Subject: Fixed-speed screw air compressor, 600 a year

Hello,

We equip joinery, packaging and metalworking factories. Many of them run two or three shifts on a steady demand for air, and their old piston machines are noisy and worn out. We want a stationary, fixed-speed screw air compressor in its own enclosure. We would take about 600 a year.

It must deliver at least 6 m³/min at 8 bar, all day, in rooms that reach 40 °C and have no cooling water. A trace of oil in the air is acceptable, as the sites have filters. The air main starts with a G1½ female thread.

Doors and plant rooms limit it to 1.8 m long, 1.2 m wide and 1.5 m high over everything that sticks out. It may weigh 1,100 kg with its fluids. Our trucks have forks 125 × 50 mm at 800 mm centres. Ceilings are often low, so filters and other regular service parts must come out through the sides.

Supply is 400 V, 50 Hz, three-phase, fused at 100 A. The networks do not allow large motors to be started directly. People work nearby, so we need 75 dB(A) or less at one metre, controls and an emergency stop at the front, guarding of moving parts to ISO 13857, and covers that open only with a key or a tool.

We can pay €16,000 each. We know your works as a sheet-metal and machine shop. There is no money for press tools for sheet or plate, and final assembly has to suit a small team of fitters with a hoist.

Please tell us what you would propose.

Regards,
Purchasing, factory equipment

**Design reasoning**

**What the brief asks of the machine**

Compressing 6 m³/min to 8 bar takes 3.5 × 100 kPa × 0.1 m³/s × (9^0.286 − 1) = 31 kW without losses. At 75 to 80% efficiency that is 38 to 41 kW, more than a 37 kW motor gives, so I take the next standard size, 45 kW. The other load cases are 11 bar at the safety valve, a 40 °C room, and lifting by forks.

**1. Oil in the rotors, and no gears**

Dry rotors need timing gears and a much higher speed to limit leakage. The sites accept a trace of oil, so I inject it: it seals, cools and lubricates, and the male rotor drives the female directly.

A two-pole motor turns the male rotor at 2,970 rpm. With Ø155 its tips run at π × 0.155 × 49.5 = 24 m/s, and the torque is 45,000 / (2π × 49.5) = 145 N·m. A four-pole motor would need twice the volume per turn. That roughly doubles an airend of about 120 kg and uses up the mass limit. A belt or gear step adds parts and losses that the price does not allow.

The rotors are 240 long on 110 centres, with five lobes and six flutes. Each shaft's discharge end has a roller bearing for radial load and a four-point ball bearing for thrust. Shims picked in steps of 0.01 set the end gap of 0.06 mm.

**2. Fitting 1.37 m of drive into 1.8 m**

From end cover to motor cowl the drive set is 1,366 long. A Ø420 oil tank in line with it gives 1,786 before panels, which is too long once the outlet and latches are added. So the drive lies along the rear, with tank and electrical cabinet along the front.

A cooler in the end wall would add about 340 for core and fan, and also break the limit. It lies flat under the roof instead, with a Ø560 fan below. Air enters low at the right end and rear, and leaves upward.

Motor and airend are joined by a cast bell housing. Both its flanges are cut in one set-up, so the shafts line up without adjustment. A jaw coupling with a polyurethane spider takes the rest. The set stands on five rubber mounts, and a braided steel hose lets its discharge pipe move.

**3. Getting the oil back out**

The mixture enters the tank tangentially and swirls round a skirt. Oil falls to the 30 litre sump, and a glass-fibre element catches the mist. The shell is 4 mm P355. At the test pressure of 15.7 bar, 1.43 times the safety valve's setting, the plain wall sees 1.57 × 206 / 4 = 81 MPa, against a yield of 355. Thick welded bosses surround most openings, but not the tangential inlet. The openings, and their fatigue from the pressure swing at each unloading, have to be worked out before release; then the pressure test must prove their static strength.

At 11 bar the lid is pushed up with 1.1 × π/4 × 323² = 90 kN, or 11 kN on each of eight M16 bolts.

A minimum pressure valve holds about 4 bar in the tank, which keeps oil moving to the rotors. A thermostat sends oil past the cooler until it is warm. A stop valve shuts the injection line at standstill, so the airend cannot flood.

**4. Heat in a 40 °C room**

The air and oil cores are brazed aluminium, welded into one unit, with 680 × 708 mm of face between them. Folded fins inside the flat tubes carry heat to the walls and tie them against the pressure. A copper and brass cooler would need soldered joints that dislike this pressure and temperature.

**5. Starting on a weak network**

An inverter or soft starter would do it, but at fixed speed the price favours three contactors in star-delta. The inlet valve stays shut during the start. Running current is 82 + 2.6 + 0.4 = 85 A.

**6. An enclosure without press tools**

The enclosure's sheet parts are laser cut or punched, and folded or rolled where needed. The base is 4 mm S235 with 3 mm end plates, and has fork tunnels 160 wide and entries 78 high at 800 centres. Posts and roof are 2 mm DC01; panels are 1.5 mm. Welded hollow sections would need separate ledges for seals and latches, while a folded post has them in its own lips.

Panels stand on two pins and close with two keyed latches. They carry 20 mm foam, and a lined baffle hides the airend from the rear slots. Outside slots are 11 wide. The fan has its own wire basket, with slots of 7.5 in its floor, about 30 from the blades, and of 5.5 in its side, at least 18 from them, because the panels can be lifted off.

Controller and emergency stop sit in a sloping recess at the front, with a sealed box behind them.

**Making the pieces**

- Airend casings and bell housing: sand-cast iron. Cores form the inner passages; patterns suit 600 a year. Faces and bores carry machining stock.
- Rotors: C45 bar, turned, flutes milled, journals ground.
- Tank: rolled shell, spun head, turned ring and lid. Spinning avoids a press tool.
- Inlet and minimum pressure valves: cast aluminium bodies, with turned brass, steel and aluminium inner parts.
- Cooler: extruded tubes, folded fins and sawn box headers, brazed together.
- Fan blades and controller bezel: injection moulded. The 3,600 blades a year share one mould.
- Bought: motors, bearings, shaft seals, O-rings, filters, separator element, hoses, switchgear, latches, sensors, mounts and fan guard.

**Putting it together**

1. Weld and coat base, posts, roof and tank; braze the cooler.
2. Build the airend on its discharge casing, join it to the motor, and lower the set onto its mounts.
3. Fit inlet valve and air filter.
4. Lower in the finished tank, then connect the discharge pipe.
5. Fit the wired-up cabinet and the posts.
6. Hang cooler, fan and outlet in the roof on the bench, and lower it as one unit.
7. Connect hoses and cables, close the roof plate, then fit fascia, cabinet cover and panels.

The large units come in from above by hoist before the roof closes the frame.

**Check against the brief**

- Delivery, 6 m³/min at 8 bar: to be tested; I expect about 7, which takes the motor's full 45 kW at 80% efficiency. At 75% it would take 48 kW and overload the motor; the rotors must then be shortened, as 6 m³/min needs only 41 kW.
- 40 °C, continuous, no water: to be tested. I estimate 97 °C at the airend's discharge, and 106 °C if more of the heat goes into the oil. The trip is at 110 °C, so this is the thinnest margin. If the test uses it up, the fan must move more air.
- Size, 1,800 × 1,200 × 1,500: met, 1,632 × 1,084 × 1,319 over outlet, latches and roof bolts.
- Mass, 1,100 kg: met on estimate. Comparable machines suggest about 870 kg with oil, but the modules add up to about 990 kg. It must be weighed.
- Outlet: met, G1½ male, 65 outside the right end.
- Forks: met for fit, with 17 mm spare at each side and 28 in height. The base's strength at the fork entries is still to be calculated.
- Service through the sides: missed at the separator, met for all other regular parts. The separator needs 270 of lift and has about 360 under the roof, but the tank's steel lid, about 27 kg with its valve, must first be slid out by hand. That is too much to hold at arm's length, so before release the tank needs a swing arm that carries the lid. Its pivot, its lift, its room under the roof and the lid's way out past hoses and posts have to be worked out. Cleaning the cooler does need the roof plate off.
- Supply: met, 85 A on a 100 A fuse. Starting current: to be tested; star connection draws about a third of a direct start.
- Noise, 75 dB(A): to be tested; I expect 68.
- Controls and emergency stop at the front: met.
- ISO 13857: met at the fan by the slot sizes and distances above, as slots up to 8 need 20 and slots up to 6 need 10, and at the coupling by the bell housing, whose covers have slots of 6 about 60 away from it.
- Key or tool: met. The two keys for the latches are handed over separately, because a key hung on the emergency stop can jam its button. The panels have no interlock, however, so opening one does not stop the machine. It needs none, as the fan's basket, the bell housing and the motors' cowls still cover what turns.
- Price, €16,000: not costed; parts and hours must be added up before release. Direct drive, star-delta starting, folded sheet and catalogue parts serve it.
- No press tools for sheet or plate: met; the cooler's fins are folded by machine from coil. Small fitting team: served by the pre-built units; assembly time to be tested.

The swing arm for the tank's lid is due before release and not in the model yet.

One more point is open: the only pressure sensor reads the air main, not the tank. The controller therefore blocks a restart for 60 s while the tank vents. If the vent fails, the motor would start against a full tank, so the tank needs a pressure switch that blocks the start; the model doesn't have one yet.

design.py (build123d, millimetres) builds the pieces and their assembly, and ends with product, the parts list, where each made piece names the folder of its shop programs. Its other words: bodies: what moves as one, the first standing still; joins: how the copies of a body hold; joints: a tree, each at 0 in the pose drawn; after: joints that move first; holds_by: the pair that keeps a setting, or hand, or load; lifts_off: kept on by its weight, or free to be pulled out; stops: copies that meet at the end of a range; couples: gears, screws, belts and cables; springs: their two ends; order: each copy with the way it comes from, and how far; show: about six seconds of the product at work; yearly: how many are made in a year; spec: the ratings, loads, sizes and flows of such a product; drives: what moves each axis; harnesses: wires and cables with their ends, holds and runs, cut to length; fills: oil, gas, sand, potting or vacuum in a vessel, not drawn. Part 1 of 8:

FILE: design.py
"""Fixed-speed oil-injected screw air compressor: 45 kW, 7 m3/min at 8 bar, direct drive, air-cooled."""

from collections import namedtuple
from itertools import pairwise
from math import atan2, cos, degrees, pi, radians, sin, sqrt, tan

from build123d import *


ORIGIN, X, Y, Z = Vector(0, 0, 0), Vector(1, 0, 0), Vector(0, 1, 0), Vector(0, 0, 1)
CUT = Mode.SUBTRACT
SIDES = (-1, 1)

# ---- Standards
# Studs, caps and plugs without a seal of their own go in with thread sealant; the screws of the drive set and the fan with threadlocker
# Pipe threads, ISO 228: major diameter and pitch
G18, G14, G38, G12 = (9.73, 0.907), (13.16, 1.337), (16.66, 1.337), (20.96, 1.814)
G34, G1, G114, G112 = (26.44, 1.814), (33.25, 2.309), (41.91, 2.309), (47.8, 2.309)
CLEAR = {3: 3.4, 4: 4.5, 5: 5.5, 6: 6.6, 8: 9, 10: 11, 12: 13.5, 16: 17.5}
PITCH = {3: 0.5, 4: 0.7, 5: 0.8, 6: 1, 8: 1.25, 10: 1.5, 12: 1.75, 16: 2}
FLATS = {5: 8, 6: 10, 8: 13, 10: 16, 12: 18, 16: 24}
KEYS = {24: (8, 7, 4, 3.3), 45: (14, 9, 5.5, 3.8), 55: (16, 10, 6, 4.3)}  # DIN 6885: width, height, depth in shaft and hub
WASHERS = {8: (8.4, 16, 1.6), 12: (13, 24, 2.5), 16: (17, 30, 3)}  # ISO 7089: bore, diameter, thickness
CLINCH_NUTS = {6: (8.7, 11, 4), 8: (10.5, 12.7, 5.5)}  # hole, diameter, height
WELD_NUTS = {6: (8, 11, 5), 8: (10.5, 14, 6.5), 12: (14.8, 19, 10), 16: (18.8, 24, 13)}  # DIN 929: pilot, flats, height
FITTINGS, FITTING_SEAT = {6: (G18, 8, 14, 20), 10: (G14, 10, 19, 26)}, 5  # compression fittings by tube: stud, its length, flats, height; where the tube ends
SEAL_LEAD = (1.25, 3)  # the cone that takes an O-ring into its bore: width, depth
SEAT_BEAD = [(1, -1), (1, -0.35), (0.55, -0.35), (0.2, 0.17)]  # a valve's bonded seal from floor to crest: width, and height over the face, in its groove's width and depth
DRAFT, CAST_R, CORE_R, STOCK, LIGHT_STOCK = 1.2, 4, 2.5, 4, 3  # castings: draft, inside corners and cores' edges, machining stock on the large and the small ones

# ---- Enclosure
LENGTH, WIDTH, HEIGHT, CORNER_R = 1550, 1050, 1310, 30
DECK, BASE_T, BEAM_W, ARCH_H = 140, 4, 100, 103
FORK_X, FORK_W, FORK_H, FORK_SILL = 400, 160, 78, 16
MEMBER_W, END_T, ANCHOR_D, ANCHOR_X, ANCHOR_INSET = 100, 3, 18, 700, 70
RIM, RIM_RETURN, FRAME_T = 95, 29, 2
EAVES = HEIGHT - RIM
POST_H = EAVES - DECK
POST, MID_POST, MID_X = 100, 80, -30
LIP, LIP_DEPTH, POST_PLATE_T, BOLT_INSET = 30, 28, 4, 18
CORNER_BOLTS = [(70, BOLT_INSET), (BOLT_INSET, 70)]
MID_BOLTS = [(-18, BOLT_INSET), (18, BOLT_INSET)]
ENTRY_INSET, ENTRY_Z, GROMMET_HOLE = 70, 300, 40  # supply cable
PANEL_T, PANEL_DEPTH, PANEL_RETURN, GAP, SILL = 1.5, 25, 20, 3, 2
PANEL_H = POST_H - 2 * SILL
END_W = WIDTH - 2 * (POST + GAP)
LEFT_W = LENGTH / 2 - POST + MID_X - MID_POST / 2 - 2 * GAP
RIGHT_W = LEFT_W - 2 * MID_X
LEFT_X = -LENGTH / 2 + POST + GAP + LEFT_W / 2
RIGHT_X = LENGTH / 2 - POST - GAP - RIGHT_W / 2
FASCIA_H, FASCIA_SCREW_SIDE, FASCIA_SCREW_END = 302, 15, 45
FASCIA_Z = EAVES - SILL - FASCIA_H
LOWER_H = PANEL_H - FASCIA_H - GAP
LATCH_SIDE, LATCH_TOP, LATCH_D, LATCH_THREAD, LATCH_FLATS = 60, 90, 28, (22, 1.5), 20
LATCH_GRIP, CAM_L, CAM_T, CAM_SQUARE = LIP_DEPTH + FRAME_T, 45, 4, 8
CAM_W, CAM_RAMP, CAM_RAMP_ANGLE = 22, 2.5, 30
PIN_SIDE, PIN_DEPTH, PIN_COLLAR, PIN_FLATS, PIN_THREAD_L = 90, 16, 12, 10, 10
PIN_NOSE = [(3.5, SILL), (3.5, 6), (2, 12), (0, 12)]
FOAM_T, SEAL_W, SEAL_T = 20, 9, 4.5
CABINET_PANEL, HANDLE_ROOM = "Front right", 110  # the lining before the cabinet is cut away round the main switch
SLOT, SLOT_PITCH = (88, 11), (98, 16)  # air slots
END_VENT, REAR_VENT, ROOF_VENT = (7, 36, 370), (4, 36, 420), (7, 46)  # columns, rows, height of the middle
HOOD_W, HOOD_H, HOOD_DEPTH, HOOD_FLANGE, HOOD_T = 400, 640, 110, 20, 1  # sound baffle behind the rear slots
ROOF_LINING, ROOF_LINING_X = (520, 760), -480
ROOF_PLATE, ROOF_PLATE_R, ROOF_BOLT_SPAN, COOLER_X = 900, 5, 870, 255

# ---- Console
RECESS_W, RECESS_H, RECESS_SILL, RECESS_TOP_W, CONSOLE_TILT = 370, 214, 29, 295, 18
CONTROLLER_AT, STOP_AT = (-40, 110), (98, 110)
BEZEL_W, BEZEL_H, BEZEL_PROUD, BEZEL_WALL, OVERLAY_T = 180, 110, 8, 2.5, 0.5
SCREEN_W, SCREEN_H, SCREEN_Y = 80, 44, 9
KEY_D, KEY_PITCH, KEY_ROW = 9, 19, -37
BUTTONS = [(KEY_PITCH * k, KEY_ROW) for k in range(-3, 4)]
LAMPS = [(-62, SCREEN_Y + 12 * k) for k in (-1, 0, 1)]
CUTOUT_W, CUTOUT_H, BOARD_W, BOARD_H, BOARD_T, BOARD_TOP, PILLAR = 166, 96, 158, 90, 1.6, -4, 18
BOARD_HOLES = [(73 * i, 38 * j) for i in SIDES for j in SIDES] + [(28.5 * s, -25.3) for s in SIDES]
DISPLAY_W, DISPLAY_H, DISPLAY_LIFT, DISPLAY_PINS_Y, KEY_MAT_T = 93, 60, 3, 27, 1.5
PANE_T, PANE_LAP = 0.5, 3  # the screen's window
GASKET, GASKET_R = (BEZEL_W - 2 * BEZEL_WALL, BEZEL_H - 2 * BEZEL_WALL), 3
GASKET_T, GASKET_GAP, GASKET_RIB, GASKET_RIB_T = 3, 2, (172, 102), 1.2  # a rib of the bezel presses the foam on the console by a third
KEY_MAT_W, KEY_SLEEVE, KEY_MAT_PINCH = 16, (6.5, 7.7), 0.3  # a sleeve round each key seals on the mat: its radii at the tip
# Terminals on the back of the board, as seen from behind: place, turn, pitch; and their nets from pin 1 on
SOCKETS = {"J1": (-30, -10, 0, 5.08), "J2": (-72, 2.5, 90, 5.08), "J3": (-4, -10, 0, 3.81), "J4": (25, -10, 0, 3.81)}
SOCKET_NETS = {"J1": ["AC1", "AC2"], "J2": ["LINE", "STAR", "DELTA", "FAN", "LOAD", "L230"],
               "J3": ["+24V", "STOP", "+24V", "OVERLOAD", "FAN_TRIP", "PHASES"], "J4": ["PT100", "GND", "LOOP", "RETURN", "GND"]}
COVER_Z, COVER_T, TRIMMER = BOARD_TOP - BOARD_T - PILLAR, 1, (32, 31)  # the contrast trimmer as seen from behind
MAINS_WINDOW, MAINS_WINDOW_AT, MAINS_GROMMET = (22, 42), (71, 2.5), (1.5, 2.5)  # in the cover; its grommet's wall and lap
CONTROLLER_TAB_AT, CONSOLE_STUDS = (30, 28), [(STOP_AT[0] + 40, 50), (CONTROLLER_AT[0], 183)]  # earth points
STOP_COLLAR, STOP_TRAVEL, LEGEND_T = 29, 4, 1
STOP_BLOCK_H, STOP_CAGE_PITCH, STOP_CAGE_Z = 42, 14, -40

# ---- Drive set: x runs from the rotors' discharge face toward the motor
MOUNT_D, MOUNT_H, SHAFT_HEIGHT = 100, 50, 225
DRIVE = Vector(-570, 230, DECK + MOUNT_H + SHAFT_HEIGHT)
MALE_LOBES, FEMALE_LOBES, CENTRES, ROTOR_L, WRAP = 5, 6, 110, 240, 300
FEMALE_LEAD = ROTOR_L * 360 / WRAP * FEMALE_LOBES / MALE_LOBES
LOBE_TIP, LOBE_ROOT = 27.5, -2.5  # above the male's pitch circle
RACK_TRAIL, RACK_LEAD = (-22, -11), (31, 20)  # the generating rack's flanks, at root and tip
RACK_KNEE = (-19.5, 8.5)  # the trailing flank is steep up to here, so that the sealing line comes within 7 of the bores' cusp and the blow-hole is small
# The axial discharge port, in (y, z): a horn runs up each rotor's root to the line of centres, and the tongue between them covers the loop of contact
DISCHARGE_PORT = [(-50.5, -3), (-45.5, -3), (-43, -21), (-33, -38), (-42, -64), (-64, -50), (-84, -60), (-87, -28), (-82.5, -14), (-82.5, 0), (-77.5, 0), (-74.5, -19), (-66, -37), (-56, -21)]
DISCHARGE_PORT_R, DISCHARGE_PORT_DEPTH, DISCHARGE_WINDOW = 2.1, 16, [(-50, -21, 4), (-37, -39, 4), (-44, -59, 4), (-63, -44, 4)]
FLANK_GAP, END_GAP, SUCTION_GAP = 0.06, 0.06, 0.4
MALE_BORE, FEMALE_BORE, CASING_WALL = 155.2, 125.2, 12
FEMALE = -CENTRES * Y
CASING_L, FLANGE_T, SPIGOT_D, SPIGOT_L = 285, 22, 135, 10
JOINT_R, JOINT_BOLT_R = (116, 101), (103, 88)  # discharge joint, about the male and the female axis
HEAD_L, HEAD_R, HEAD_BOLT_R, END_COVER_T = 110, (72, 62), (61, 51), 16  # discharge casing
MALE_FRONT, FEMALE_FRONT = (50, 90, 20), (35, 72, 17)  # NU210, NU207
MALE_REAR, FEMALE_REAR = (45, 100, 25), (35, 80, 21)  # NU309 and QJ309, NU307 and QJ307
THRUST_RELIEF = 1  # round the four-point bearings, so that they hold the rotors both ways and carry no radial load
THRUST_SPRING_L, THRUST_SPRING_FREE, THRUST_SPRING_W = 7, 12, 5  # 800 N hold each pair of outer rings on its shoulder and against turning; a start pushes back with under 200 N
# Each shim is picked to leave 0.03 of end gap with its rotor pushed back through the bearing's play; under load that gives END_GAP or a little more
FRONT_SEAT, REAR_SEAT, SHIM_T, LOCK_THREAD_L, LOCK_PITCH = 258, -40, 1, 14, 1.5
MALE_NECK, FEMALE_NECK, NECK_PLAY, SEAT_GRIP, CENTRE_HOLE = 60, 45, 0.3, 0.02, 8
PLUG_L, PLUG_RECESS = CASING_L - FRONT_SEAT - FEMALE_FRONT[2], 3
SEAL_COVER_T, SEAL_BOLT_R, LIP_SEAL, LIP_SEAL_X, SLEEVE_X = 18, 56, (55, 72, 8), (295, 309), (FRONT_SEAT + MALE_FRONT[2], 318)
LANTERN_L, LANTERN_BORE, LANTERN_GROOVE = LIP_SEAL_X[1] - LIP_SEAL_X[0] - LIP_SEAL[2], 62, (67, 3.2)  # the ring between the two seals; its groove is diameter and width
RECOVERY_R, RECOVERY_ANGLE, RECOVERY_D, RECOVERY_PLUG = 53, -70, 3.5, 6  # oil that passes the first lip is drawn back into the suction port
BALL_D, BALL_POCKET, BALL_SEAT_D, POCKET_SEAL = 4, (4.5, 6), 2.5, (10, 1.15)  # that line's check valve; pocket and O-ring seat are diameter and depth
SUCTION, SUCTION_D, SUCTION_FLANGE, SUCTION_BOLTS, SUCTION_GROOVE = Vector(180, -50, 122), 100, 170, 140, (111, 119, 2.3)
DISCHARGE, PIPE_D, PIPE_BORE, PIPE_SOCKET, PIPE_BEND = Vector(-66, 60, -95), 48.3, 41.9, 48.5, 96  # DN40, 48.3 x 3.2
PIPE_FLANGE, PIPE_FLANGE_R, PIPE_FLANGE_T, PIPE_BOLTS, PIPE_RISER_Y, PIPE_SEAT, PIPE_GROOVE = 84, 12, 15, 60, 455, 5, (51, 59, 2.3)
PIPE_RISE, BRAID_D, BRAID_BEND, WELD_END, BRAID_COLLAR = 170, 55, 190, 30, (58, 25)  # the hose lets the drive set move on its mounts
PAD_Z, CASING_EYE, BELL_EYE, DRAIN_GROOVE = -120, Vector(58, -4, 114), Vector(362, 0, 136), (13, 5)
OIL_INLET, SCAVENGE_PORT, PROBE = Vector(120, -62, PAD_Z), Vector(140, -150, 75), Vector(-HEAD_L, -62, -95)
GALLERY_Z, FEED_X, FEED_Y, BEARING_DRAIN, BEARING_DRAIN_D = -85, 255, -183, (-65, 56), 8
JET_D, JET_ANGLE, JET_Z = 5.5, 14, -78  # one oil jet on each rotor
FEED_D, REAR_FEEDS = 4.5, [((-22, -88), (-9, -39)), ((-97, -73), (-105, -29))]
METERING_D, REAR_METERING_D = 2.5, 1.6  # they throttle the oil to about 3 l/min for each shaft end
REAR_METERING_X, FEED_SEAL = 30, (16, 1.5)  # where the rear feeds leave the gallery; the seats of their O-rings in the joint
FOOT_AT, FOOT_BOLTS, FOOT_T = Vector(215, -50, PAD_Z), 90, 8
BELL_SCREWS = [(y, 80 * s) for y in (-165, 88) for s in SIDES]
ROTOR_SHAFT, MOTOR_SHAFT, MOTOR_SHAFT_L = 45, 55, 110
HUB_X, HUB_L, HUB_D, JAW_D, JAW_GAP, JAW_L, JAW_ANGLE, HUB_KEY_L = 335, 65, 98, 118, 30, 28, 27, 56
JAW_BORE, JAW_FLANGE_T, JAWS, HUB_SCREW, SPIDER_PLAY, PIP_D, PIP_PLAY = 68, 18, 4, 10, 2, 4, 0.2
MOTOR_X = HUB_X + HUB_L + JAW_GAP + MOTOR_SHAFT_L
MOTOR_FLANGE, MOTOR_FLANGE_T, MOTOR_SPIGOT, MOTOR_BOLT_CIRCLE, MOTOR_L = 450, 20, 350, 400, 700  # IEC 225M B35
MOTOR_FEET, MOTOR_FOOT_T = [(MOTOR_X + 149 + x, 178 * s) for x in (0, 311) for s in SIDES], 28
BELL_X, BELL_R, BELL_WALL = (CASING_L + FLANGE_T, MOTOR_X - FLANGE_T), (75, 164), 10
WINDOW_X, WINDOW_L, WINDOW_W, WINDOW_RIM, WINDOW_PAD = 425, 100, 60, 18, 4
BELL_PAD, BRACKET_BOLTS, BRACKET_T = Vector(435, 0, 165), 44, 4
WEEP, WEEP_D = Vector(500, 0, -172), 10  # a leak of the shaft seal shows here, and stays out of the motor

# ---- Intake: z runs up from the suction flange
VALVE_H, VALVE_D, VALVE_BASE_T, VALVE_TOP_D, VALVE_BOLT_R, VALVE_COVER_T = 183, 164, 16, 200, 90, 14
POD_FLOOR, POD_TOP, POD_BORE, POD_WALL, RIB_Z, VENT_Z, GUIDE_THREAD, GUIDE_L = 12, 138, 56, 8, 58, 66, (60, 1.5), 12
STEM_D, STUB_D, PISTON_Z, PISTON_H, POPPET_T, POPPET_LIFT, PILOT_Z = 16, 26, 105, 11, 10, 25, 121
VALVE_WALL, VALVE_SPIGOT_L, SEAT_D, NECK_BORE = 7, 11, 75, 90
GUIDE_FLANGE_T, POPPET_D, POPPET_BORE, POPPET_RIM, POPPET_GROOVE = 5, 94, 14, 5, (79, 87, 3)
STEM_PIN_D, STEM_PIN_L, STEM_POCKET, BUSH_FLANGE_T, BUSH_GRIP, BUSH_CAP_T = 10, 45, (7, 39), 1.5, 0.05, 4  # the poppet slides on the stem's pin
VALVE_PAD, SOLENOID_SCREWS = 92, 28
# Unloaded, the tank falls from 8 to 3.2 bar in 30 s; the air drawn through the bleeds leaves by the orifice at 2.3 bar, which keeps the oil moving
# After a stop it is down to 0.5 bar in 30 s; the controller allows no start for 60 s after a stop or after its supply comes on
BLEEDS, BLEED_D, BLOWDOWN_ORIFICE, PILOT_HOSE_D, BLOWDOWN_HOSE_D = 3, 5.5, 6, 6, 10
BLEED_R, REED_D, REED_T, REED_HUB_D, REED_ARM, REED_LINK = 24, 58, 0.5, 20, 3, 15  # arms and slots are equally wide; the links are in degrees
STEM_SHOULDER = VALVE_H - POPPET_T - REED_T - BUSH_FLANGE_T
STEM_END, BUSH_DEPTH = STEM_SHOULDER + STEM_PIN_L, STEM_PIN_L + 1
POPPET_SPRING_Z = (STEM_END - STEM_POCKET[1], STEM_SHOULDER + BUSH_DEPTH)
# Blowdown valve: z runs from the inlet body's pad
BLOWDOWN_FLATS, BLOWDOWN_CAP_T, BLOWDOWN_THREAD, BLOWDOWN_STUD_L, BLOWDOWN_END = 32, 8, (22, 1.5), 11, 93
BLOWDOWN_BORE, BLOWDOWN_SHOULDER, BLOWDOWN_ROOM, BLOWDOWN_SEAT, BLOWDOWN_OUT, BLOWDOWN_IN = 18, 49, 12, 71, 60, 82
BLOWDOWN_HEAD, BLOWDOWN_NOSE, BLOWDOWN_STROKE, BLOWDOWN_WAY = (BLOWDOWN_CAP_T + BLOWDOWN_STUD_L, 33), 8.5, 3, 5
NECK_L, ELBOW_R, ELBOW_REACH = 30, 66, 100
FILTER_D, FILTER_L, FILTER_FOOT = 220, 380, 120
FILTER_AT = SUCTION + Vector(ELBOW_REACH, 0, VALVE_H + VALVE_COVER_T + NECK_L + ELBOW_R)

# ---- Cooler and fan
COOLER = Vector(COOLER_X, 0, 1250)
CORE_L, CORE_T, TUBE_T, TUBE_ENTRY, FIN_H, FIN_T, FIN_PITCH, CORE_SIDE_T = 680, 80, 6, 9.5, 10, 0.2, 1.7, 4
FIN_STRIP = 20  # the fins are slit and offset
TUBE_L, TUBE_WALL, TUBE_R = CORE_L + 2 * TUBE_ENTRY, 1.2, 2
INNER_FIN_WALLS, INNER_FIN_PITCH, INNER_FIN_PLAY = 64, 1.2, 0.1
INNER_FIN_L, INNER_FIN_H = TUBE_L / 2, TUBE_T - 2 * TUBE_WALL - INNER_FIN_PLAY  # one goes into each end of a tube
HEADER_W, HEADER_H, HEADER_WALL, HEADER_CAP_T, PORT_PROUD, PORT_L = 70, 100, 8, 20, 8, 22
AIR_INLET_PORT, AIR_OUTLET_PORT, OIL_PORT = (50, G114), (60, G112), (35, G34)  # spigot and thread
AIR_TUBES, OIL_TUBES, OIL_PORT_SPAN, HEADER_CAP_THREAD, BAFFLE_T = 12, 30, 360, 22, 4
AIR_W, OIL_W = (n * (TUBE_T + FIN_H) + FIN_H + 2 * CORE_SIDE_T for n in (AIR_TUBES, OIL_TUBES))
COOLER_W = AIR_W + OIL_W + 3 * HEADER_CAP_T
AIR_Y, OIL_Y = -(OIL_W + HEADER_CAP_T) / 2, (AIR_W + HEADER_CAP_T) / 2
HEADER_X, CAP_Y = (CORE_L + HEADER_W) / 2, (COOLER_W - HEADER_CAP_T) / 2
HANGER_T, HANGER_Y, HANGER_L = 3, 390, 970  # they end short of the tank's lid, and leave 360 of lift for the separator element
TAPE_W, TAPE_T = 30, 15  # foam strips, squeezed by a third, that keep the fan's air in the cores
LEDGE_Z = COOLER.Z - HEADER_H / 2 - HANGER_T
OUTLET_X, OUTLET_D, OUTLET_BORE, OUTLET_THREADS = LENGTH / 2 + 65, 49, 38, (20, 28)
OUTLET_FLATS, OUTLET_HEX_L, OUTLET_HOLE = 50, 36, 52
OUTLET_PLATE, OUTLET_PLATE_T, OUTLET_BOLT_R, OUTLET_NOTCH = (140, 46, 70), 6, 55, 20  # length, width and eye; the notches for the hexagon are so many degrees apart
OUTLET_BOLTS = [(OUTLET_BOLT_R * s, 0) for s in SIDES]
OUTLET_L = OUTLET_X - COOLER_X - HEADER_X - HEADER_W / 2 - PORT_PROUD
SHROUD_W, SHROUD_Z, SHROUD_FLANGE = 660, 1085, 40
SHROUD_BOLTS = [(x, (SHROUD_W + SHROUD_FLANGE) / 2 * s) for s in SIDES for x in (-290, 0, 290)]
FAN_D, FAN_RING_D, FAN_RING_H, BLADES, BLADE_PITCH, BLADE_T = 560, 570, 115, 6, 28, 3
FAN_Z, FAN_SHAFT, FAN_SHAFT_L, FAN_HUB_L, FAN_FLANGE_T, FAN_KEY_L = 951, 24, 50, 66, 14, 40
FAN_SPIGOT, FAN_BOLT_CIRCLE, FAN_GLAND = 95, 115, Vector(0, -110, -140)  # IEC 90 B14
STAR_T, STAR_BOLT_R, TAB_X, TAB_W, FAN_WASHER = 4, 31, (66, 130), 34, (8.4, 30, 5)
BLADE_RIVETS, BLADE_CAMBER = [(80, 19), (116, 19)], [(-90, BLADE_T + 16), (-20, BLADE_T, 150), (50, BLADE_T, 120), (110, BLADE_T + 12)]
GUARD_T, GUARD_BOLT_R, GUARD_HUB_D, GUARD_SPOKE, GUARD_SPOKES = 8, 335, 150, 4, 16
# ISO 13857: the slots in the floor are 7.5 wide and 30 from the blades, those in the side 5.5 wide and 18 from them
GUARD_R, GUARD_WIRE, GUARD_PITCH, GUARD_SIDE_PITCH, GUARD_SIDE_RINGS = FAN_RING_D // 2 + 7, 2.5, 10, 8, 3

# ---- Separator tank: z runs up from the deck
TANK = Vector(-460, AIR_Y, DECK)
TANK_R, TANK_T, SEAM_Z = 210, 4, 215
RING_Z, RING_D, RING_T, LID_D, LID_T, LID_BOLT_R = 749, 430, 36, 410, 25, 185
CROWN_R, KNUCKLE_R, HEAD_SKIRT = 336, 65, 25  # DIN 28013 head
LID_Z = RING_Z + RING_T
ELEMENT_D, ELEMENT_BORE, ELEMENT_L, ELEMENT_FLANGE, ELEMENT_FLANGE_T, ELEMENT_FLOOR = 240, 200, 270, 290, 5, 8  # the air passes it at 0.08 m/s
RING_BORE, RING_RECESS, LID_CHAMFER = ELEMENT_D + 4, ELEMENT_FLANGE + 1, 2
SKIRT_D, SKIRT_H, SKIRT_T = 294, 265, 2  # it reaches 30 below the element, and the air rises in it at 0.75 m/s
TANK_BOLT_R, TANK_FOOT_T, TANK_FEET = 250, 5, (35, 145, 215, 325)
NOZZLE = Vector(DRIVE.X + DISCHARGE.X - TANK.X, 190, 660)
LID_GROOVE, LID_THREAD_L, EYE_THREAD = (310, 323, 3.9), 24, 12  # O-ring groove: inside, outside, depth
ELEMENT_GROOVE = (260, 273, 3.9)  # this O-ring keeps wet air from passing the element, and presses its flange on the lid, which earths it
BOSS_R, BOSS_L, BOSS_SOCKET, NOZZLE_L = TANK_R + 17, 30, 4, 150
OIL_BOSS, SAFETY_BOSS, GAUGE_BOSS, DIAL_BOSS = (50, G1), (40, G34), (25, (12, PITCH[12])), (25, G14)  # outside and thread
# All 30 l stand at 350, at the filler's lip and 165 under the element; with cooler and filter full the level is 275. The gauge shows both
FILLER, SAFETY, OIL_OUT, GAUGE, DIAL = (-45, 370), (-45, 660), (0, 440), [(-65, 242), (-65, 418)], (-45, 560)  # bearing and height
DIP_D, DIP_BORE, DRAIN_D, DRAIN_BORE, DRAIN_THREAD_L, DRAIN_END = 33.7, 27.3, 21.3, 14.9, 18, Vector(0, -150, 30)
LID_BORE, LID_PORT_R, SCAVENGE_D, SCAVENGE_BORE, SCAVENGE_GAP, SCAVENGE_RISE = 44, 80, 6, 4, 4, 70
MPV_SEAT_Z, MPV_SEAT_D, MPV_BORE, MPV_H, MPV_THREAD = 35, 32, 40, 163, (48, 1.5)
MPV_FLANGE, MPV_FLANGE_T, MPV_BOLTS = 100, 14, 76
MPV_POCKET, MPV_CAP_FLATS, MPV_CAP_T, MPV_CAP_THREAD_L, MPV_VENT = 30, 55, 27, 31, 3  # the spring is slack before the cap's thread lets go
MPV_HEAD, MPV_SEAL_Z, MPV_NOSE, MPV_LIFT, MPV_SPRING_Z = (84, 116), 98, 18, 12, (91, 181)
MPV_OUTLET, MPV_SENSOR = Vector(55, 0, 63), Vector(-54, 0, 63)
DISC_D, DISC_T, DISC_STEM, DISC_STEM_L, DISC_GROOVE = 39.6, 5, 8, 36, (32.6, 37.8, 2)  # the check disc

# ---- Oil manifold, from the middle of its inlet
MANIFOLD = TANK + Vector(BOSS_R, 0, OIL_OUT[1])
MANIFOLD_PAD_D, MANIFOLD_INLET, MANIFOLD_GROOVE, MANIFOLD_SCREWS = 80, 22, (30, 38, 2.3), [(28 * s, 0) for s in SIDES]
OIL_STOP_L, OIL_STOP_SEAT, OIL_STOP_WEB, OIL_STOP_LIFT = 55, 6, (26, 30), 6  # it opens at 0.5 bar; the oil in the cooler stands on it with 0.06
MANIFOLD_X, MANIFOLD_Y, MANIFOLD_Z = (0, 145), (-32, 92), (-45, 40)
THERMO_X, THERMO_BORE, THERMO_THREAD, THERMO_FLOOR, THERMO_STROKE = 42, 32, (36, 1.5), 80, 14
THERMO_SLEEVE_Y, THERMO_SLEEVE_L, THERMO_WEB = 16, 30, 4
THERMO_TRAVEL = THERMO_STROKE + 3  # the wax goes on swelling up to the trip at 110 C
TO_COOLER, FROM_COOLER = Vector(THERMO_X, 24, MANIFOLD_Z[1]), Vector(112, 54, MANIFOLD_Z[1])
OIL_FILTER_AT, TO_AIREND = Vector(88, 24, MANIFOLD_Z[0]), Vector(88, MANIFOLD_Y[1], -20)
THERMO_CAP_FLATS, THERMO_CAP_T, THERMO_CAP_L, THERMO_SEAL, CAPSULE_THREAD, CAPSULE_SEAT = 45, 10, 14, (38.4, 4), (14, 1.5), 3
FILTER_THREAD, SPIGOT_ENDS, SPIGOT_BORE = (28.58, 1.588), (-14, 18), 20  # 1 1/8-16 UN

# ---- Springs: wire, outside, fitted length, active coils, free length
# The two nested inlet springs hold the poppet shut with 600 N against 500 N of suction; 5.7 bar opens it fully; both are slack when the guide's thread starts
SPRINGS = {"Inlet spring": (6, 53, PISTON_Z - POD_FLOOR, 7.5, 115),  # 370 to 800 N, 525 MPa at most; wire EN 10270-1 DH
           "Inner inlet spring": (4.5, 38, PISTON_Z - POD_FLOOR, 10.5, 115),  # 230 to 500 N, 560 MPa at most; the same wire, wound to the other hand
           "Poppet spring": (0.6, 6.6, POPPET_SPRING_Z[1] - POPPET_SPRING_Z[0], 40, 86),  # 3 N on the seat, with the piston down; the poppet weighs 2 N
           "Blowdown spring": (1.3, 15, BLOWDOWN_SHOULDER - BLOWDOWN_HEAD[1], 4, 28),  # 36 N opens the valve against 13 N of seal friction; 2.2 bar of pilot air shuts it
           "Check spring": (1.4, 22, MPV_HEAD[0] - MPV_SEAT_Z - DISC_T, 8, 66),  # 5 N on the seat, with the piston up
           "Pressure valve spring": (4, 28, MPV_SPRING_Z[1] - MPV_SPRING_Z[0], 14, 119),  # 390 N: opens at 4.1 bar
           "Thermostat spring": (2, 25, THERMO_FLOOR - THERMO_SLEEVE_Y - THERMO_WEB, 7, 80)}  # 38 N cold, 65 N hot

# ---- Electrical cabinet; places on the mounting plate are right and up from its middle
CABINET_W, CABINET_H, CABINET_D, CABINET_BACK, CABINET_RETURN = 600, 760, 176, -300, 26
CABINET_COVER_T, COVER_INSET, COVER_STANDOFF, COVER_SEAL_T = 2, 11, (7.1, 5), 4.8  # the standoffs stop the cover with its foam squeezed by 27%
COVER_Y = PANEL_T - CABINET_D - COVER_STANDOFF[1]
EARTH_TAB, EARTH_TAB_H, SUPPLY_Y = (190, 660), 12, -141
SWITCH_SQUARE, SWITCH_HUB, SWITCH_PLATE, SWITCH_PLATE_T, OPERATOR_H, OPERATOR_HUB_L = 8, 16, 65, 12, 25, 22  # the main switch
CABINET_BOLTS = [(250 * s, y) for s in SIDES for y in (-45, -160)]
PLATE_W, PLATE_H, PLATE_T, PLATE_Z, STANDOFF = 540, 580, 3, 440, 12
PLATE_SCREWS = [(255 * i, 275 * j) for i in SIDES for j in SIDES]
# Switchgear: width, height, depth, poles, and small terminals for the coil and the auxiliary contact
GEAR = {"Main breaker": (90, 140, 80, 3, 0), "Contactor": (75, 127, 115, 3, 4), "Overload relay": (75, 70, 115, 3, 4), "Fan breaker": (45, 80, 78, 3, 2),
        "Fan contactor": (45, 70, 86, 3, 2), "Control breaker": (54, 80, 70, 3, 0), "Phase monitor": (22.5, 70, 90, 3, 2), "Control fuse": (8, 60, 55, 1, 0),
        "Terminal block": (25, 50, 45, 4, 0), "Rail end stop": (9, 45, 35, 1, 0)}
# Rails: middle, length, and what is packed on them from the left; the contactors are line (1), delta (2) and star (3)
RAILS = [((-100, 173), 220, ["Rail end stop-1", "Fan contactor-1", "Fan breaker-1", "Control breaker-1", "Phase monitor-1", "Control fuse-1", "Control fuse-2", "Rail end stop-2"]),
         ((-60, -85), 260, ["Rail end stop-3", "Contactor-3", "Contactor-2", "Contactor-1", "Rail end stop-4"]),
         ((-180, -250), 80, ["Rail end stop-5", "Terminal block-2", "Terminal block-1", "Rail end stop-6"])]
DUCT_LENGTHS, DUCT_W, DUCT_H, DUCT_T, DUCT_SLOT, DUCT_PITCH = (320, 320, 460), 30, 60, 1.5, 10, 20
DUCT_X, DUCT_ROWS = -230, (262, 85)
BREAKER_AT, TRANSFORMER_AT, OVERLOAD_AT, EARTH_AT = (220, 25), (65, 173), (15, -220), (170, -265)
BREAKER_SCREWS, TRANSFORMER_SCREWS = [(0, -78), (0, 78)], [(38 * i, 42 * j) for i in SIDES for j in SIDES]
OVERLOAD_SCREWS, EARTH_SCREWS = [(-46, 0), (46, 0)], [(-65, 0), (65, 0)]
CABINET_GLANDS, GLAND_Z = [(32, 15), (32, -60), (20, -160), (16, -200)], 80
# The console box on the cabinet's top encloses the backs of controller and stop button; the fascia is its lid. Places are (y, z) from the cabinet's upper rear edge
BOX_W, BOX_KNEE, BOX_BROW, BOX_SILL = 520, (-12, 90), (-100, 273), (-170, 26)
BOX_SEAL_W, BOX_SEAL_T, BOX_GAP = 16, 10, 6.5  # the box's edge presses the foam on the fascia by 35%
BOX_GLANDS, BOX_STUDS, BOX_TIE = [(-85, 40), (-125, 40)], [(-160, -145), (-160, -65)], (-40, -105)  # the last two are (x, y) on the cabinet's top
CABLE_D = {50: 27.5, 32: 20.3, 25: 10.5, 20: 8, 16: 5.7}  # what each size of gland closes on
HOLD_PITCH = 120  # clips and ties along a cable


# ======== Places, sketches and features


def plane(at=ORIGIN, along=Z, across=None):
    along = Vector(along)
    return Plane(at, x_dir=across or (Y if abs(along.X) > 0.99 else X - along * along.X), z_dir=along)


def place(at=ORIGIN, along=Z, across=None):
    return Location(plane(at, along, across))


def polar(r, angle, centre=(0, 0)):
    return (centre[0] + r * cos(radians(angle)), centre[1] + r * sin(radians(angle)))


def circle_of(r, count, start=0):
    return [polar(r, start + 360 * k / count) for k in range(count)]


def square_of(side):
    return [(side / 2 * i, side / 2 * j) for i in SIDES for j in SIDES]


def frame_of(w, h):
    """Twelve places round an oblong."""
    return [(w * (i / 3 - 0.5), h * (j / 3 - 0.5)) for i in range(4) for j in range(4) if {i, j} & {0, 3}]


def route(points, radii, close=False):
    """Straight runs through the points, with an arc of the given radius at each corner; a negative one is a chamfer."""
    points, ends, edges = [Vector(p) for p in points], [], []
    for k, (p, r) in enumerate(zip(points, radii)):
        if r:
            a, b = (points[k - 1] - p).normalized(), (points[(k + 1) % len(points)] - p).normalized()
            half = radians(a.get_angle(b)) / 2
            arc = (p + a * (r / tan(half)), p + (a + b).normalized() * (r / sin(half) - r), p + b * (r / tan(half)))
            ends.append(arc if r > 0 else (p - a * r, p - b * r))
        else:
            ends.append((p,))
    for here, onward in zip(ends, ends[1:] + ends[:1] * close):
        if len(here) > 1:
            edges.append(Edge.make_three_point_arc(*here) if len(here) == 3 else Edge.make_line(*here))
        if (onward[0] - here[-1]).length > 1e-6:
            edges.append(Edge.make_line(here[-1], onward[0]))
    return Wire(edges)


def outline(points):
    """A sketch through (u, v) or (u, v, corner radius)."""
    face = Face(route([p[:2] for p in points], [p[2] if len(p) > 2 else 0 for p in points], close=True))
    return face if face.normal_at().Z > 0 else -face


def span(us, vs, r=0):
    return outline([(us[0], vs[0], r), (us[1], vs[0], r), (us[1], vs[1], r), (us[0], vs[1], r)])


def oblong(w, h, r=0, at=(0, 0)):
    return span((at[0] - w / 2, at[0] + w / 2), (at[1] - h / 2, at[1] + h / 2), r)


def disc(d, at=(0, 0)):
    return Face(Wire.make_circle(d / 2, Plane((*at, 0))))


def hexagon(flats):
    return outline(circle_of(flats / sqrt(3), 6))


def slot(a, b, w, r):
    """The corners of a slot whose ends are centred on a and b."""
    a, b = Vector(a), Vector(b)
    way = (b - a).normalized() * w / 2
    return [(p.X, p.Y, r) for p in (a - way + way.cross(Z), b + way + way.cross(Z), b + way - way.cross(Z), a - way - way.cross(Z))]


def sector(inner, outer, start, end, centre=(0, 0)):
    a, b = ([Vector(polar(r, t, centre)) for t in (start, (start + end) / 2, end)] for r in (outer, inner))
    return Face(Wire([Edge.make_three_point_arc(*a), Edge.make_line(a[2], b[2]), Edge.make_three_point_arc(*b[::-1]), Edge.make_line(b[0], a[0])]))


def strip(points, t, r=None):
    """The section of a bent sheet that lies to the right of the line. Inside radii are r, t, or a point's third number."""
    line = [Vector(p[:2]) for p in points]
    ways = [(b - a).normalized() for a, b in zip(line, line[1:])]
    near, far = [], []
    for p, given, a, b in zip(line, points, ways[:1] + ways, ways + ways[-1:]):
        inside, turn = given[2] if len(given) > 2 else r or t, a.cross(b).Z
        radii = (0, 0) if abs(turn) < 1e-9 else (inside, inside + t) if turn > 0 else (inside + t, inside)
        q = p + (a + b).cross(Z) * (t / (1 + a.dot(b)))
        near.append((p.X, p.Y, radii[0]))
        far.append((q.X, q.Y, radii[1]))
    return outline(near + far[::-1])


def prism(sketches, start, end, on=Plane.XY, mode=Mode.ADD, taper=0):
    """Extrudes a sketch, or several, from start to end along the plane's normal."""
    faces = [on.offset(start) * s for s in (sketches if isinstance(sketches, list) else [sketches])]
    extrude(Sketch(faces), abs(end - start), dir=on.z_dir * (1 if end > start else -1), taper=taper, mode=mode)


def holes(d, spots, start, end, on=Plane.XY):
    prism([disc(d, s) for s in spots], start, end, on, CUT)


def block(xs, ys, zs, r=0, mode=Mode.ADD):
    prism(span(xs, ys, r), *zs, mode=mode)


def turned(profile, on=Plane.XY, mode=Mode.ADD):
    """Revolves (radius, height) or (radius, height, corner radius) about the plane's normal."""
    revolve(on.location * (Plane.XZ * outline(profile)), Axis(on.origin, on.z_dir), mode=mode)


def stepped(start, steps, on=Plane.XY, bore=0, mode=Mode.ADD, r=0):
    """A shaft, bush or stepped bore from start: each step is (diameter, where it ends); r rounds the shoulders."""
    profile = [(bore / 2, start)]
    for d, end in steps:
        profile += [(d / 2, profile[-1][1], r), (d / 2, end, r)]
    turned(profile + [(bore / 2, steps[-1][1])], on, mode)


def port(at, into, *steps):
    """A drilling from a face: each step is (diameter, depth)."""
    stepped(0, steps, plane(at, into), mode=CUT)


def o_ring_groove(r, z):
    """In a rising outside profile, for a cord of 3."""
    return [(r, z - 2), (r - 2.4, z - 2), (r - 2.4, z + 2), (r, z + 2)]


def stud(size, tip, shoulder, relief=3):
    """The profile of an outside thread, from its chamfered tip to the relief at its shoulder."""
    r, root, last = size[0] / 2, size[0] / 2 - 0.8 * size[1], shoulder + (relief if tip > shoulder else -relief)
    return [(r, tip, -1), (r, last), (root, last), (root, shoulder)]


def metric(d):
    return (d, PITCH[d])


def core(size):
    """The tap drill of a thread."""
    d, pitch = size
    return round(d - pitch + 0.01, 1) if d < 14 else round(4 * (d - pitch)) / 4


def blind_threads(d, spots, length, on=Plane.XY):
    """Tapped holes that go down from the plane, with room for the tap's lead."""
    holes(d, spots, -length, 0, on)
    holes(core(metric(d)), spots, -length - 2 * PITCH[d], 0, on)


# Holes that go down from a plane; the first length of a tapped one has the thread
Drilling = namedtuple("Drilling", "on spots d depth thread length", defaults=(None, 0))


def tapped(on, spots, size, length):
    return Drilling(on, spots, core(size), length + 2 * size[1], size, length)


def drill(drillings):
    for on, spots, d, depth, size, length in drillings:
        holes(d, spots, -depth, 0, on)
        if size:
            holes(size[0], spots, -length, 0, on)


def pipe(points, bend, d, bore=0, mode=Mode.ADD):
    path = route(points, [0] + [bend] * (len(points) - 2) + [0])
    section = Face(Wire.make_circle(d / 2), [Wire.make_circle(bore / 2)] if bore else [])
    sweep(Plane(path @ 0, z_dir=path % 0) * section, path, mode=mode)


def keyseat(d, middle, length, on):
    """A closed keyseat in a shaft along the plane's normal, on the plane's +y side."""
    width, _, depth, _ = KEYS[d]
    top = Plane(on.origin + on.z_dir * middle, x_dir=on.z_dir, z_dir=on.y_dir)
    prism(oblong(length, width, width / 2), d / 2 - depth, d / 2, top, CUT)


def keyed_bore(d, start, end, on=Plane.XY):
    width, _, _, depth = KEYS[d]
    holes(d, [(0, 0)], start, end, on)
    prism(span((-width / 2, width / 2), (0, d / 2 + depth)), start, end, on, CUT)


SIDE, FRONT = Plane.YZ, Plane.XZ  # sketches in (y, z), extruded along +x; in (x, z), extruded along -y
CENTRE = [(0, 0)]


def merged(sketches, r):
    """The outline round overlapping sketches, with its inside corners rounded."""
    face = sketches[0].fuse(*sketches[1:]).clean().face()
    edges = face.outer_wire().order_edges()
    corners = [a @ 1 for a, b in zip(edges, edges[1:] + edges[:1]) if (a % 1).get_angle(b % 0) > 1]
    return face.fillet_2d(r, [vertex for vertex in face.vertices() if Vector(vertex) in corners])


def parted(us, half, r):
    """A rounded oblong that lies across the parting, with draft on its ends."""
    gain = half * tan(radians(DRAFT))
    return outline([(us[0], -half, r), (us[1], -half, r), (us[1] + gain, 0, r), (us[1], half, r), (us[0], half, r), (us[0] - gain, 0, r)])


def cast_wall(sketch, start, end, on=SIDE):
    """A flange, boss or core print whose sketch has the parting on its first axis; the draft thickens it toward the parting."""
    high = sketch.bounding_box().max.Y + 1
    gain = high * tan(radians(DRAFT))
    lens = outline([(start, -high), (end, -high), (end + gain, 0, 20), (end, high), (start, high), (start - gain, 0, 20)])
    across = Plane(on.origin, x_dir=on.z_dir, z_dir=-on.x_dir).offset(-LENGTH / 2)
    return (Solid.extrude(on.offset(start - 2 * gain) * sketch, on.z_dir * (end - start + 4 * gain)) & Solid.extrude(across * lens, across.z_dir * LENGTH)).solid()


def cored(sketch, start, end, on=SIDE):
    """A piece of a core, with its edges rounded."""
    with BuildPart(mode=Mode.PRIVATE) as sand:
        prism(sketch, start, end, on)
        fillet(sand.faces().filter_by(on).edges(), CORE_R)
    return sand.part


def blend(casting, r=CAST_R):
    """Rounds the inside corners that are still sharp."""
    solid, normals = casting.part.solid(), {}
    for face in solid.faces():
        for edge in face.edges():
            normals.setdefault(edge, []).append(face.normal_at(edge @ 0.5))
    fillet([edge for edge, (a, *_, b) in ((edge, found * 2) for edge, found in normals.items()) if a.get_angle(b) > 10 and solid.is_inside(edge @ 0.5 + (a - b).normalized() * 0.3)], r)


def mill_flat(on, us=(-LENGTH, LENGTH), vs=(-LENGTH, LENGTH), r=0):
    prism(span(us, vs, r), 0, 5 * STOCK, on, CUT)


def spot_faced(on, spots, d):
    return Drilling(on.offset(3 * STOCK), spots, d, 3 * STOCK)


def slanted(mouth, end, d):
    run = Vector(mouth) - Vector(end)
    return Drilling(plane(mouth, run.normalized()).offset(d), CENTRE, d, run.length + d)


def lead_in(on, d, size=1):
    turned([(0, 0), (d / 2 + size, 0), (d / 2 - size, -2 * size), (0, -2 * size)], on, CUT)


def seal_lead_in(on, d):
    wide, deep = SEAL_LEAD
    turned([(0, 0), (d / 2 + wide, 0), (d / 2, -deep), (0, -deep)], on, CUT)


def threaded_port(at, out, size, length, d, depth):
    return [tapped(plane(at, out), CENTRE, size, length), Drilling(plane(at, out), CENTRE, d, depth)]


# ======== Standard parts


def make_hex_bolt(d, length):
    with BuildPart() as bolt:
        prism(hexagon(FLATS[d]), 0, {6: 4, 8: 5.3, 10: 6.4, 12: 7.5, 16: 10}[d])
        prism(disc(d), -length, 0)
    return bolt.part


def make_flange_bolt(d, length):
    """DIN 6921; the teeth under the flange lock it, and bite through the coat to earth what it holds. They are left smooth"""
    flange, rim, high = {5: (11.8, 1, 5.4), 8: (18, 1.2, 8.1)}[d]
    with BuildPart() as bolt:
        turned([(0, -length), (d / 2, -length), (d / 2, 0), (flange / 2, 0), (flange / 2, rim), (d / 2, high / 2), (0, high / 2)])
        prism(hexagon(FLATS[d]), 0, high)
    return bolt.part


def make_cap_screw(d, length):
    head, key = {4: (7, 3), 6: (10, 5), 8: (13, 6), 10: (16, 8), 12: (18, 10), 16: (24, 14)}[d]
    with BuildPart() as screw:
        stepped(-length, [(d, 0), (head, d)])
        prism(hexagon(key), 0.45 * d, d, mode=CUT)
    return screw.part


def make_button_screw(length):
    with BuildPart() as screw:
        turned([(0, -length), (3, -length), (3, 0), (5.25, 0), (5.25, 0.5), (4.4, 2.2, 3), (2.4, 3.3), (0, 3.3)])
        prism(hexagon(4), 1.2, 3.3, mode=CUT)
    return screw.part


def make_pan_screw(d, length):
    head, high = {3: (5.6, 2.4), 4: (8, 3.1), 5: (9.5, 3.7)}[d]
    with BuildPart() as screw:
        turned([(0, -length), (d / 2, -length), (d / 2, 0), (head / 2, 0), (head / 2, high / 2), (0.3 * head, high), (0, high)])
        for slot in (oblong(d, d / 5), oblong(d / 5, d)):
            prism(slot, high / 2, high, mode=CUT)
    return screw.part


def make_set_screw(d, length):
    with BuildPart() as screw:
        prism(disc(d), -length, 0)
        prism(hexagon(d / 2), -0.4 * d, 0, mode=CUT)
    return screw.part


def make_nut(d, flats, high):
    with BuildPart() as nut:
        prism(hexagon(flats), 0, high)
        holes(d, CENTRE, 0, high)
    return nut.part


def make_weld_nut(d):
    pilot, flats, high = WELD_NUTS[d]
    with BuildPart() as nut:
        prism(hexagon(flats), 0, high)
        prism(disc(pilot), -1, 0)
        holes(d, CENTRE, -1, high)
    return nut.part


def make_ring(bore, d, length):
    """A washer, shim, spacer, sleeve or dowel."""
    with BuildPart() as ring:
        stepped(0, [(d, length)], bore=bore)
    return ring.part


def make_spring(name):
    wire, d, fitted, _, _ = SPRINGS[name]
    return make_ring(d - 2 * wire, d, fitted)


def make_o_ring(bore, cord):
    with BuildPart() as ring:
        Torus((bore + cord) / 2, cord / 2)
    return ring.part


def make_ball(d):
    with BuildPart() as ball:
        Sphere(d / 2)
    return ball.part


def make_clinch_nut(d):
    shank, body, high = CLINCH_NUTS[d]
    with BuildPart() as nut:
        stepped(-0.9, [(shank, 0), (body, high)], bore=d)
    return nut.part


def make_rivet(d, grip):
    with BuildPart() as rivet:
        head = [(d / 2, 0), (0.87 * d, 0), (0.5 * d, 0.5 * d), (0, 0.6 * d)]
        turned(head + [(r, -grip - z) for r, z in head[::-1]])
    return rivet.part


def make_key(shaft, length):
    width, high, _, _ = KEYS[shaft]
    with BuildPart() as key:
        prism(oblong(length, width, width / 2), 0, high)
    return key.part


def make_gland(d):
    with BuildPart() as gland:
        turned([(0, -10), (d / 2, -10), (d / 2, 0.5 * d + 12, 0.15 * d), (0, 0.5 * d + 12)])
        prism(hexagon(d + 4), 0, 4)
        prism(hexagon(d + 4), 7, 0.3 * d + 10)
        holes(CABLE_D[d], CENTRE, -10, d + 12)
    return gland.part


def make_grommet(d):
    with BuildPart() as grommet:
        stepped(-FRAME_T - 2, [(d + 5, -FRAME_T), (d, 0), (d + 5, 2)], bore=d - 6)
    return grommet.part


def make_plug(size, length, flats):
    with BuildPart() as plug:
        stepped(-length, [(size[0], 0), (size[0] + 6, 3)])
        prism(hexagon(flats), 3, 12)
    return plug.part


def make_eye_bolt():
    """DIN 580 M12."""
    with BuildPart() as bolt:
        turned([(0, -20.5), (EYE_THREAD / 2, -20.5), (EYE_THREAD / 2, 0), (15, 0), (15, 4), (11, 10), (0, 10)])
        with Locations(place(Z * 28, X)):
            Torus(21, 6)
    return bolt.part


# ======== Base


CORNERS = [Pos(LENGTH / 2 * i, WIDTH / 2 * j, DECK) * Rot(0, 0, turn) for i, j, turn in ((-1, -1, 0), (1, 1, 180), (-1, 1, 270), (1, -1, 90))]
MIDDLES = [Pos(MID_X, WIDTH / 2 * j, DECK) * Rot(0, 0, turn) for j, turn in ((-1, 0), (1, 180))]
POST_BOLTS = [tuple((at * Pos(*b)).position)[:2] for posts, bolts in ((CORNERS, CORNER_BOLTS), (MIDDLES, MID_BOLTS)) for at in posts for b in bolts]
# Each panel's origin is the middle of its lower outer edge, with y inward: place, width, height, field of slots
PANELS = {
    "Left end": (Pos(-LENGTH / 2, 0, DECK + SILL) * Rot(0, 0, -90), END_W, PANEL_H, None),
    "Front left": (Pos(LEFT_X, -WIDTH / 2, DECK + SILL), LEFT_W, PANEL_H, None),
    "Front right": (Pos(RIGHT_X, -WIDTH / 2, DECK + SILL), RIGHT_W, LOWER_H, None),
    "Right end": (Pos(LENGTH / 2, 0, DECK + SILL) * Rot(0, 0, 90), END_W, PANEL_H, END_VENT),
    "Rear right": (Pos(RIGHT_X, WIDTH / 2, DECK + SILL) * Rot(0, 0, 180), RIGHT_W, PANEL_H, None),
    "Rear left": (Pos(LEFT_X, WIDTH / 2, DECK + SILL) * Rot(0, 0, 180), LEFT_W, PANEL_H, REAR_VENT),
}
PINS = [(at * Pos((w / 2 - PIN_SIDE) * s, PIN_DEPTH, -SILL)).position for at, w, _, _ in PANELS.values() for s in SIDES]
MOUNTS = [(DRIVE.X + x, DRIVE.Y + y) for x, y in MOTOR_FEET + [(FOOT_AT.X, FOOT_AT.Y)]]
TANK_BOLTS = [polar(TANK_BOLT_R, a, (TANK.X, TANK.Y)) for a in TANK_FEET]
CABINET_FEET = [(RIGHT_X + x, CABINET_BACK + y) for x, y in CABINET_BOLTS]

PROBE_CLIPS, SOLENOID_CLIPS = ([(x - HOLD_PITCH * k, y) for k in range(5)] for x, y in ((-160, -62), (60, -22)))  # for two cables
CORNER_CLIP, CLIP_SCREW = (-707, 20), 4
BASE_NUTS = {6: [(p.X, p.Y) for p in PINS], 8: POST_BOLTS + CABINET_FEET, 12: TANK_BOLTS, 16: MOUNTS}
MEMBERS_X = [TANK_BOLTS[1][0], MOUNTS[0][0]]


def deck_holes():
    """The holes in the top of the base, in whichever of its pieces they fall."""
    top = (DECK - BASE_T, DECK)
    holes(CLIP_SCREW, PROBE_CLIPS + SOLENOID_CLIPS + [CORNER_CLIP], *top)
    for d, spots in BASE_NUTS.items():
        holes(WELD_NUTS[d][0], spots, *top)


def make_side_beam(side):
    """A channel, open inward, whose flanges run on into the round corners; side is -1 at the front."""
    outer, inner, straight = WIDTH / 2 * side, (WIDTH / 2 - BEAM_W) * side, LENGTH / 2 - CORNER_R
    with BuildPart() as beam:
        for z in (0, DECK - BASE_T):
            block((-LENGTH / 2, LENGTH / 2), (inner, outer - 3 * BASE_T * side), (z, z + BASE_T))
        prism(oblong(LENGTH - 2 * END_T, WIDTH - 2 * END_T, CORNER_R - END_T), 0, DECK, mode=Mode.INTERSECT)
        prism(strip([(inner, DECK), (outer, DECK), (outer, 0), (inner, 0)][::side], BASE_T), -straight, straight, SIDE)
        prism([oblong(FORK_W, FORK_H, 4, (FORK_X * s, FORK_SILL + FORK_H / 2)) for s in SIDES], -WIDTH, WIDTH, FRONT, CUT)
        holes(ANCHOR_D, [(ANCHOR_X * s, outer - ANCHOR_INSET * side) for s in SIDES], 0, BASE_T)  # for the crate's bolts or floor anchors
        deck_holes()
    return beam.part


def make_base_end():
    """The end plate wraps round both corners and is cut away between the feet."""
    half, r, arch = WIDTH / 2, CORNER_R - END_T, WIDTH / 2 - BEAM_W
    with BuildPart() as end:
        prism(strip([(CORNER_R, -half), (0, -half, r), (0, half, r), (CORNER_R, half)], END_T), 0, DECK)
        prism(outline([(-arch, 0), (arch, 0), (arch, ARCH_H, 10), (-arch, ARCH_H, 10)]), 0, END_T, SIDE, CUT)
    return end.part


def make_deck():
    with BuildPart() as deck:
        prism(oblong(LENGTH - 2 * END_T, WIDTH - 2 * BEAM_W), DECK - BASE_T, DECK)
        deck_holes()
    return deck.part


def make_cross_member():
    half, high, reach = MEMBER_W / 2, DECK - BASE_T - ARCH_H, WIDTH / 2 - CORNER_R
    with BuildPart() as member:
        prism(strip([(half, high), (half, 0), (-half, 0), (-half, high)], BASE_T), -reach, reach, FRONT)
    return member.part


def make_fork_tunnel():
    """A channel from pocket to pocket; it also carries the deck."""
    half, high, reach = FORK_W / 2 + BASE_T, DECK - FORK_SILL, WIDTH / 2 - BASE_T
    with BuildPart() as tunnel:
        prism(strip([(half, high), (half, 0), (-half, 0), (-half, high)], BASE_T), -reach, reach, FRONT)
        prism([outline([(reach * s, high), ((reach - 6) * s, high), (reach * s, high - 6)]) for s in SIDES], -half, half, SIDE, CUT)
    return tunnel.part


def make_panel_pin():
    with BuildPart() as pin:
        turned([(0, -PIN_THREAD_L), (3, -PIN_THREAD_L), (3, 0), (PIN_COLLAR / 2, 0), (PIN_COLLAR / 2, SILL), *PIN_NOSE])
        prism([oblong(2, PIN_COLLAR, at=((PIN_FLATS / 2 + 1) * s, 0)) for s in SIDES], 0, SILL, mode=CUT)
    return pin.part


# ======== Posts and roof


FASCIA_SCREW_Z = (FASCIA_SCREW_END, FASCIA_H - FASCIA_SCREW_END)
FASCIA_SCREWS = [((RIGHT_W / 2 - FASCIA_SCREW_SIDE) * s, z) for s in SIDES for z in FASCIA_SCREW_Z]
ROOF_BOLTS = frame_of(ROOF_BOLT_SPAN, ROOF_BOLT_SPAN)


def fascia_nut_holes(edge):
    return [(edge + GAP + FASCIA_SCREW_SIDE, FASCIA_Z - DECK + z) for z in FASCIA_SCREW_Z]


def make_corner_post():
    wing = [(POST + LIP, LIP_DEPTH), (POST, LIP_DEPTH), (POST, 0)]
    with BuildPart() as post:
        prism(strip(wing + [(0, 0, CORNER_R - FRAME_T)] + [(v, u) for u, v in wing[::-1]], FRAME_T), 0, POST_H)
    return post.part


def make_entry_post():
    """The front right post carries the fascia and lets the supply cable in."""
    with BuildPart() as post:
        add(make_corner_post())
        holes(CLINCH_NUTS[6][0], fascia_nut_holes(POST), LIP_DEPTH, LATCH_GRIP, SIDE)
        holes(GROMMET_HOLE, [(ENTRY_INSET, ENTRY_Z - DECK)], 0, -FRAME_T, FRONT)
    return post.part


def make_middle_post():
    wing = [(MID_POST / 2 + LIP, LIP_DEPTH), (MID_POST / 2, LIP_DEPTH), (MID_POST / 2, 0)]
    with BuildPart() as post:
        prism(strip(wing + [(-u, v) for u, v in wing[::-1]], FRAME_T), 0, POST_H)
        holes(CLINCH_NUTS[6][0], fascia_nut_holes(MID_POST / 2), -LIP_DEPTH, -LATCH_GRIP, FRONT)
    return post.part
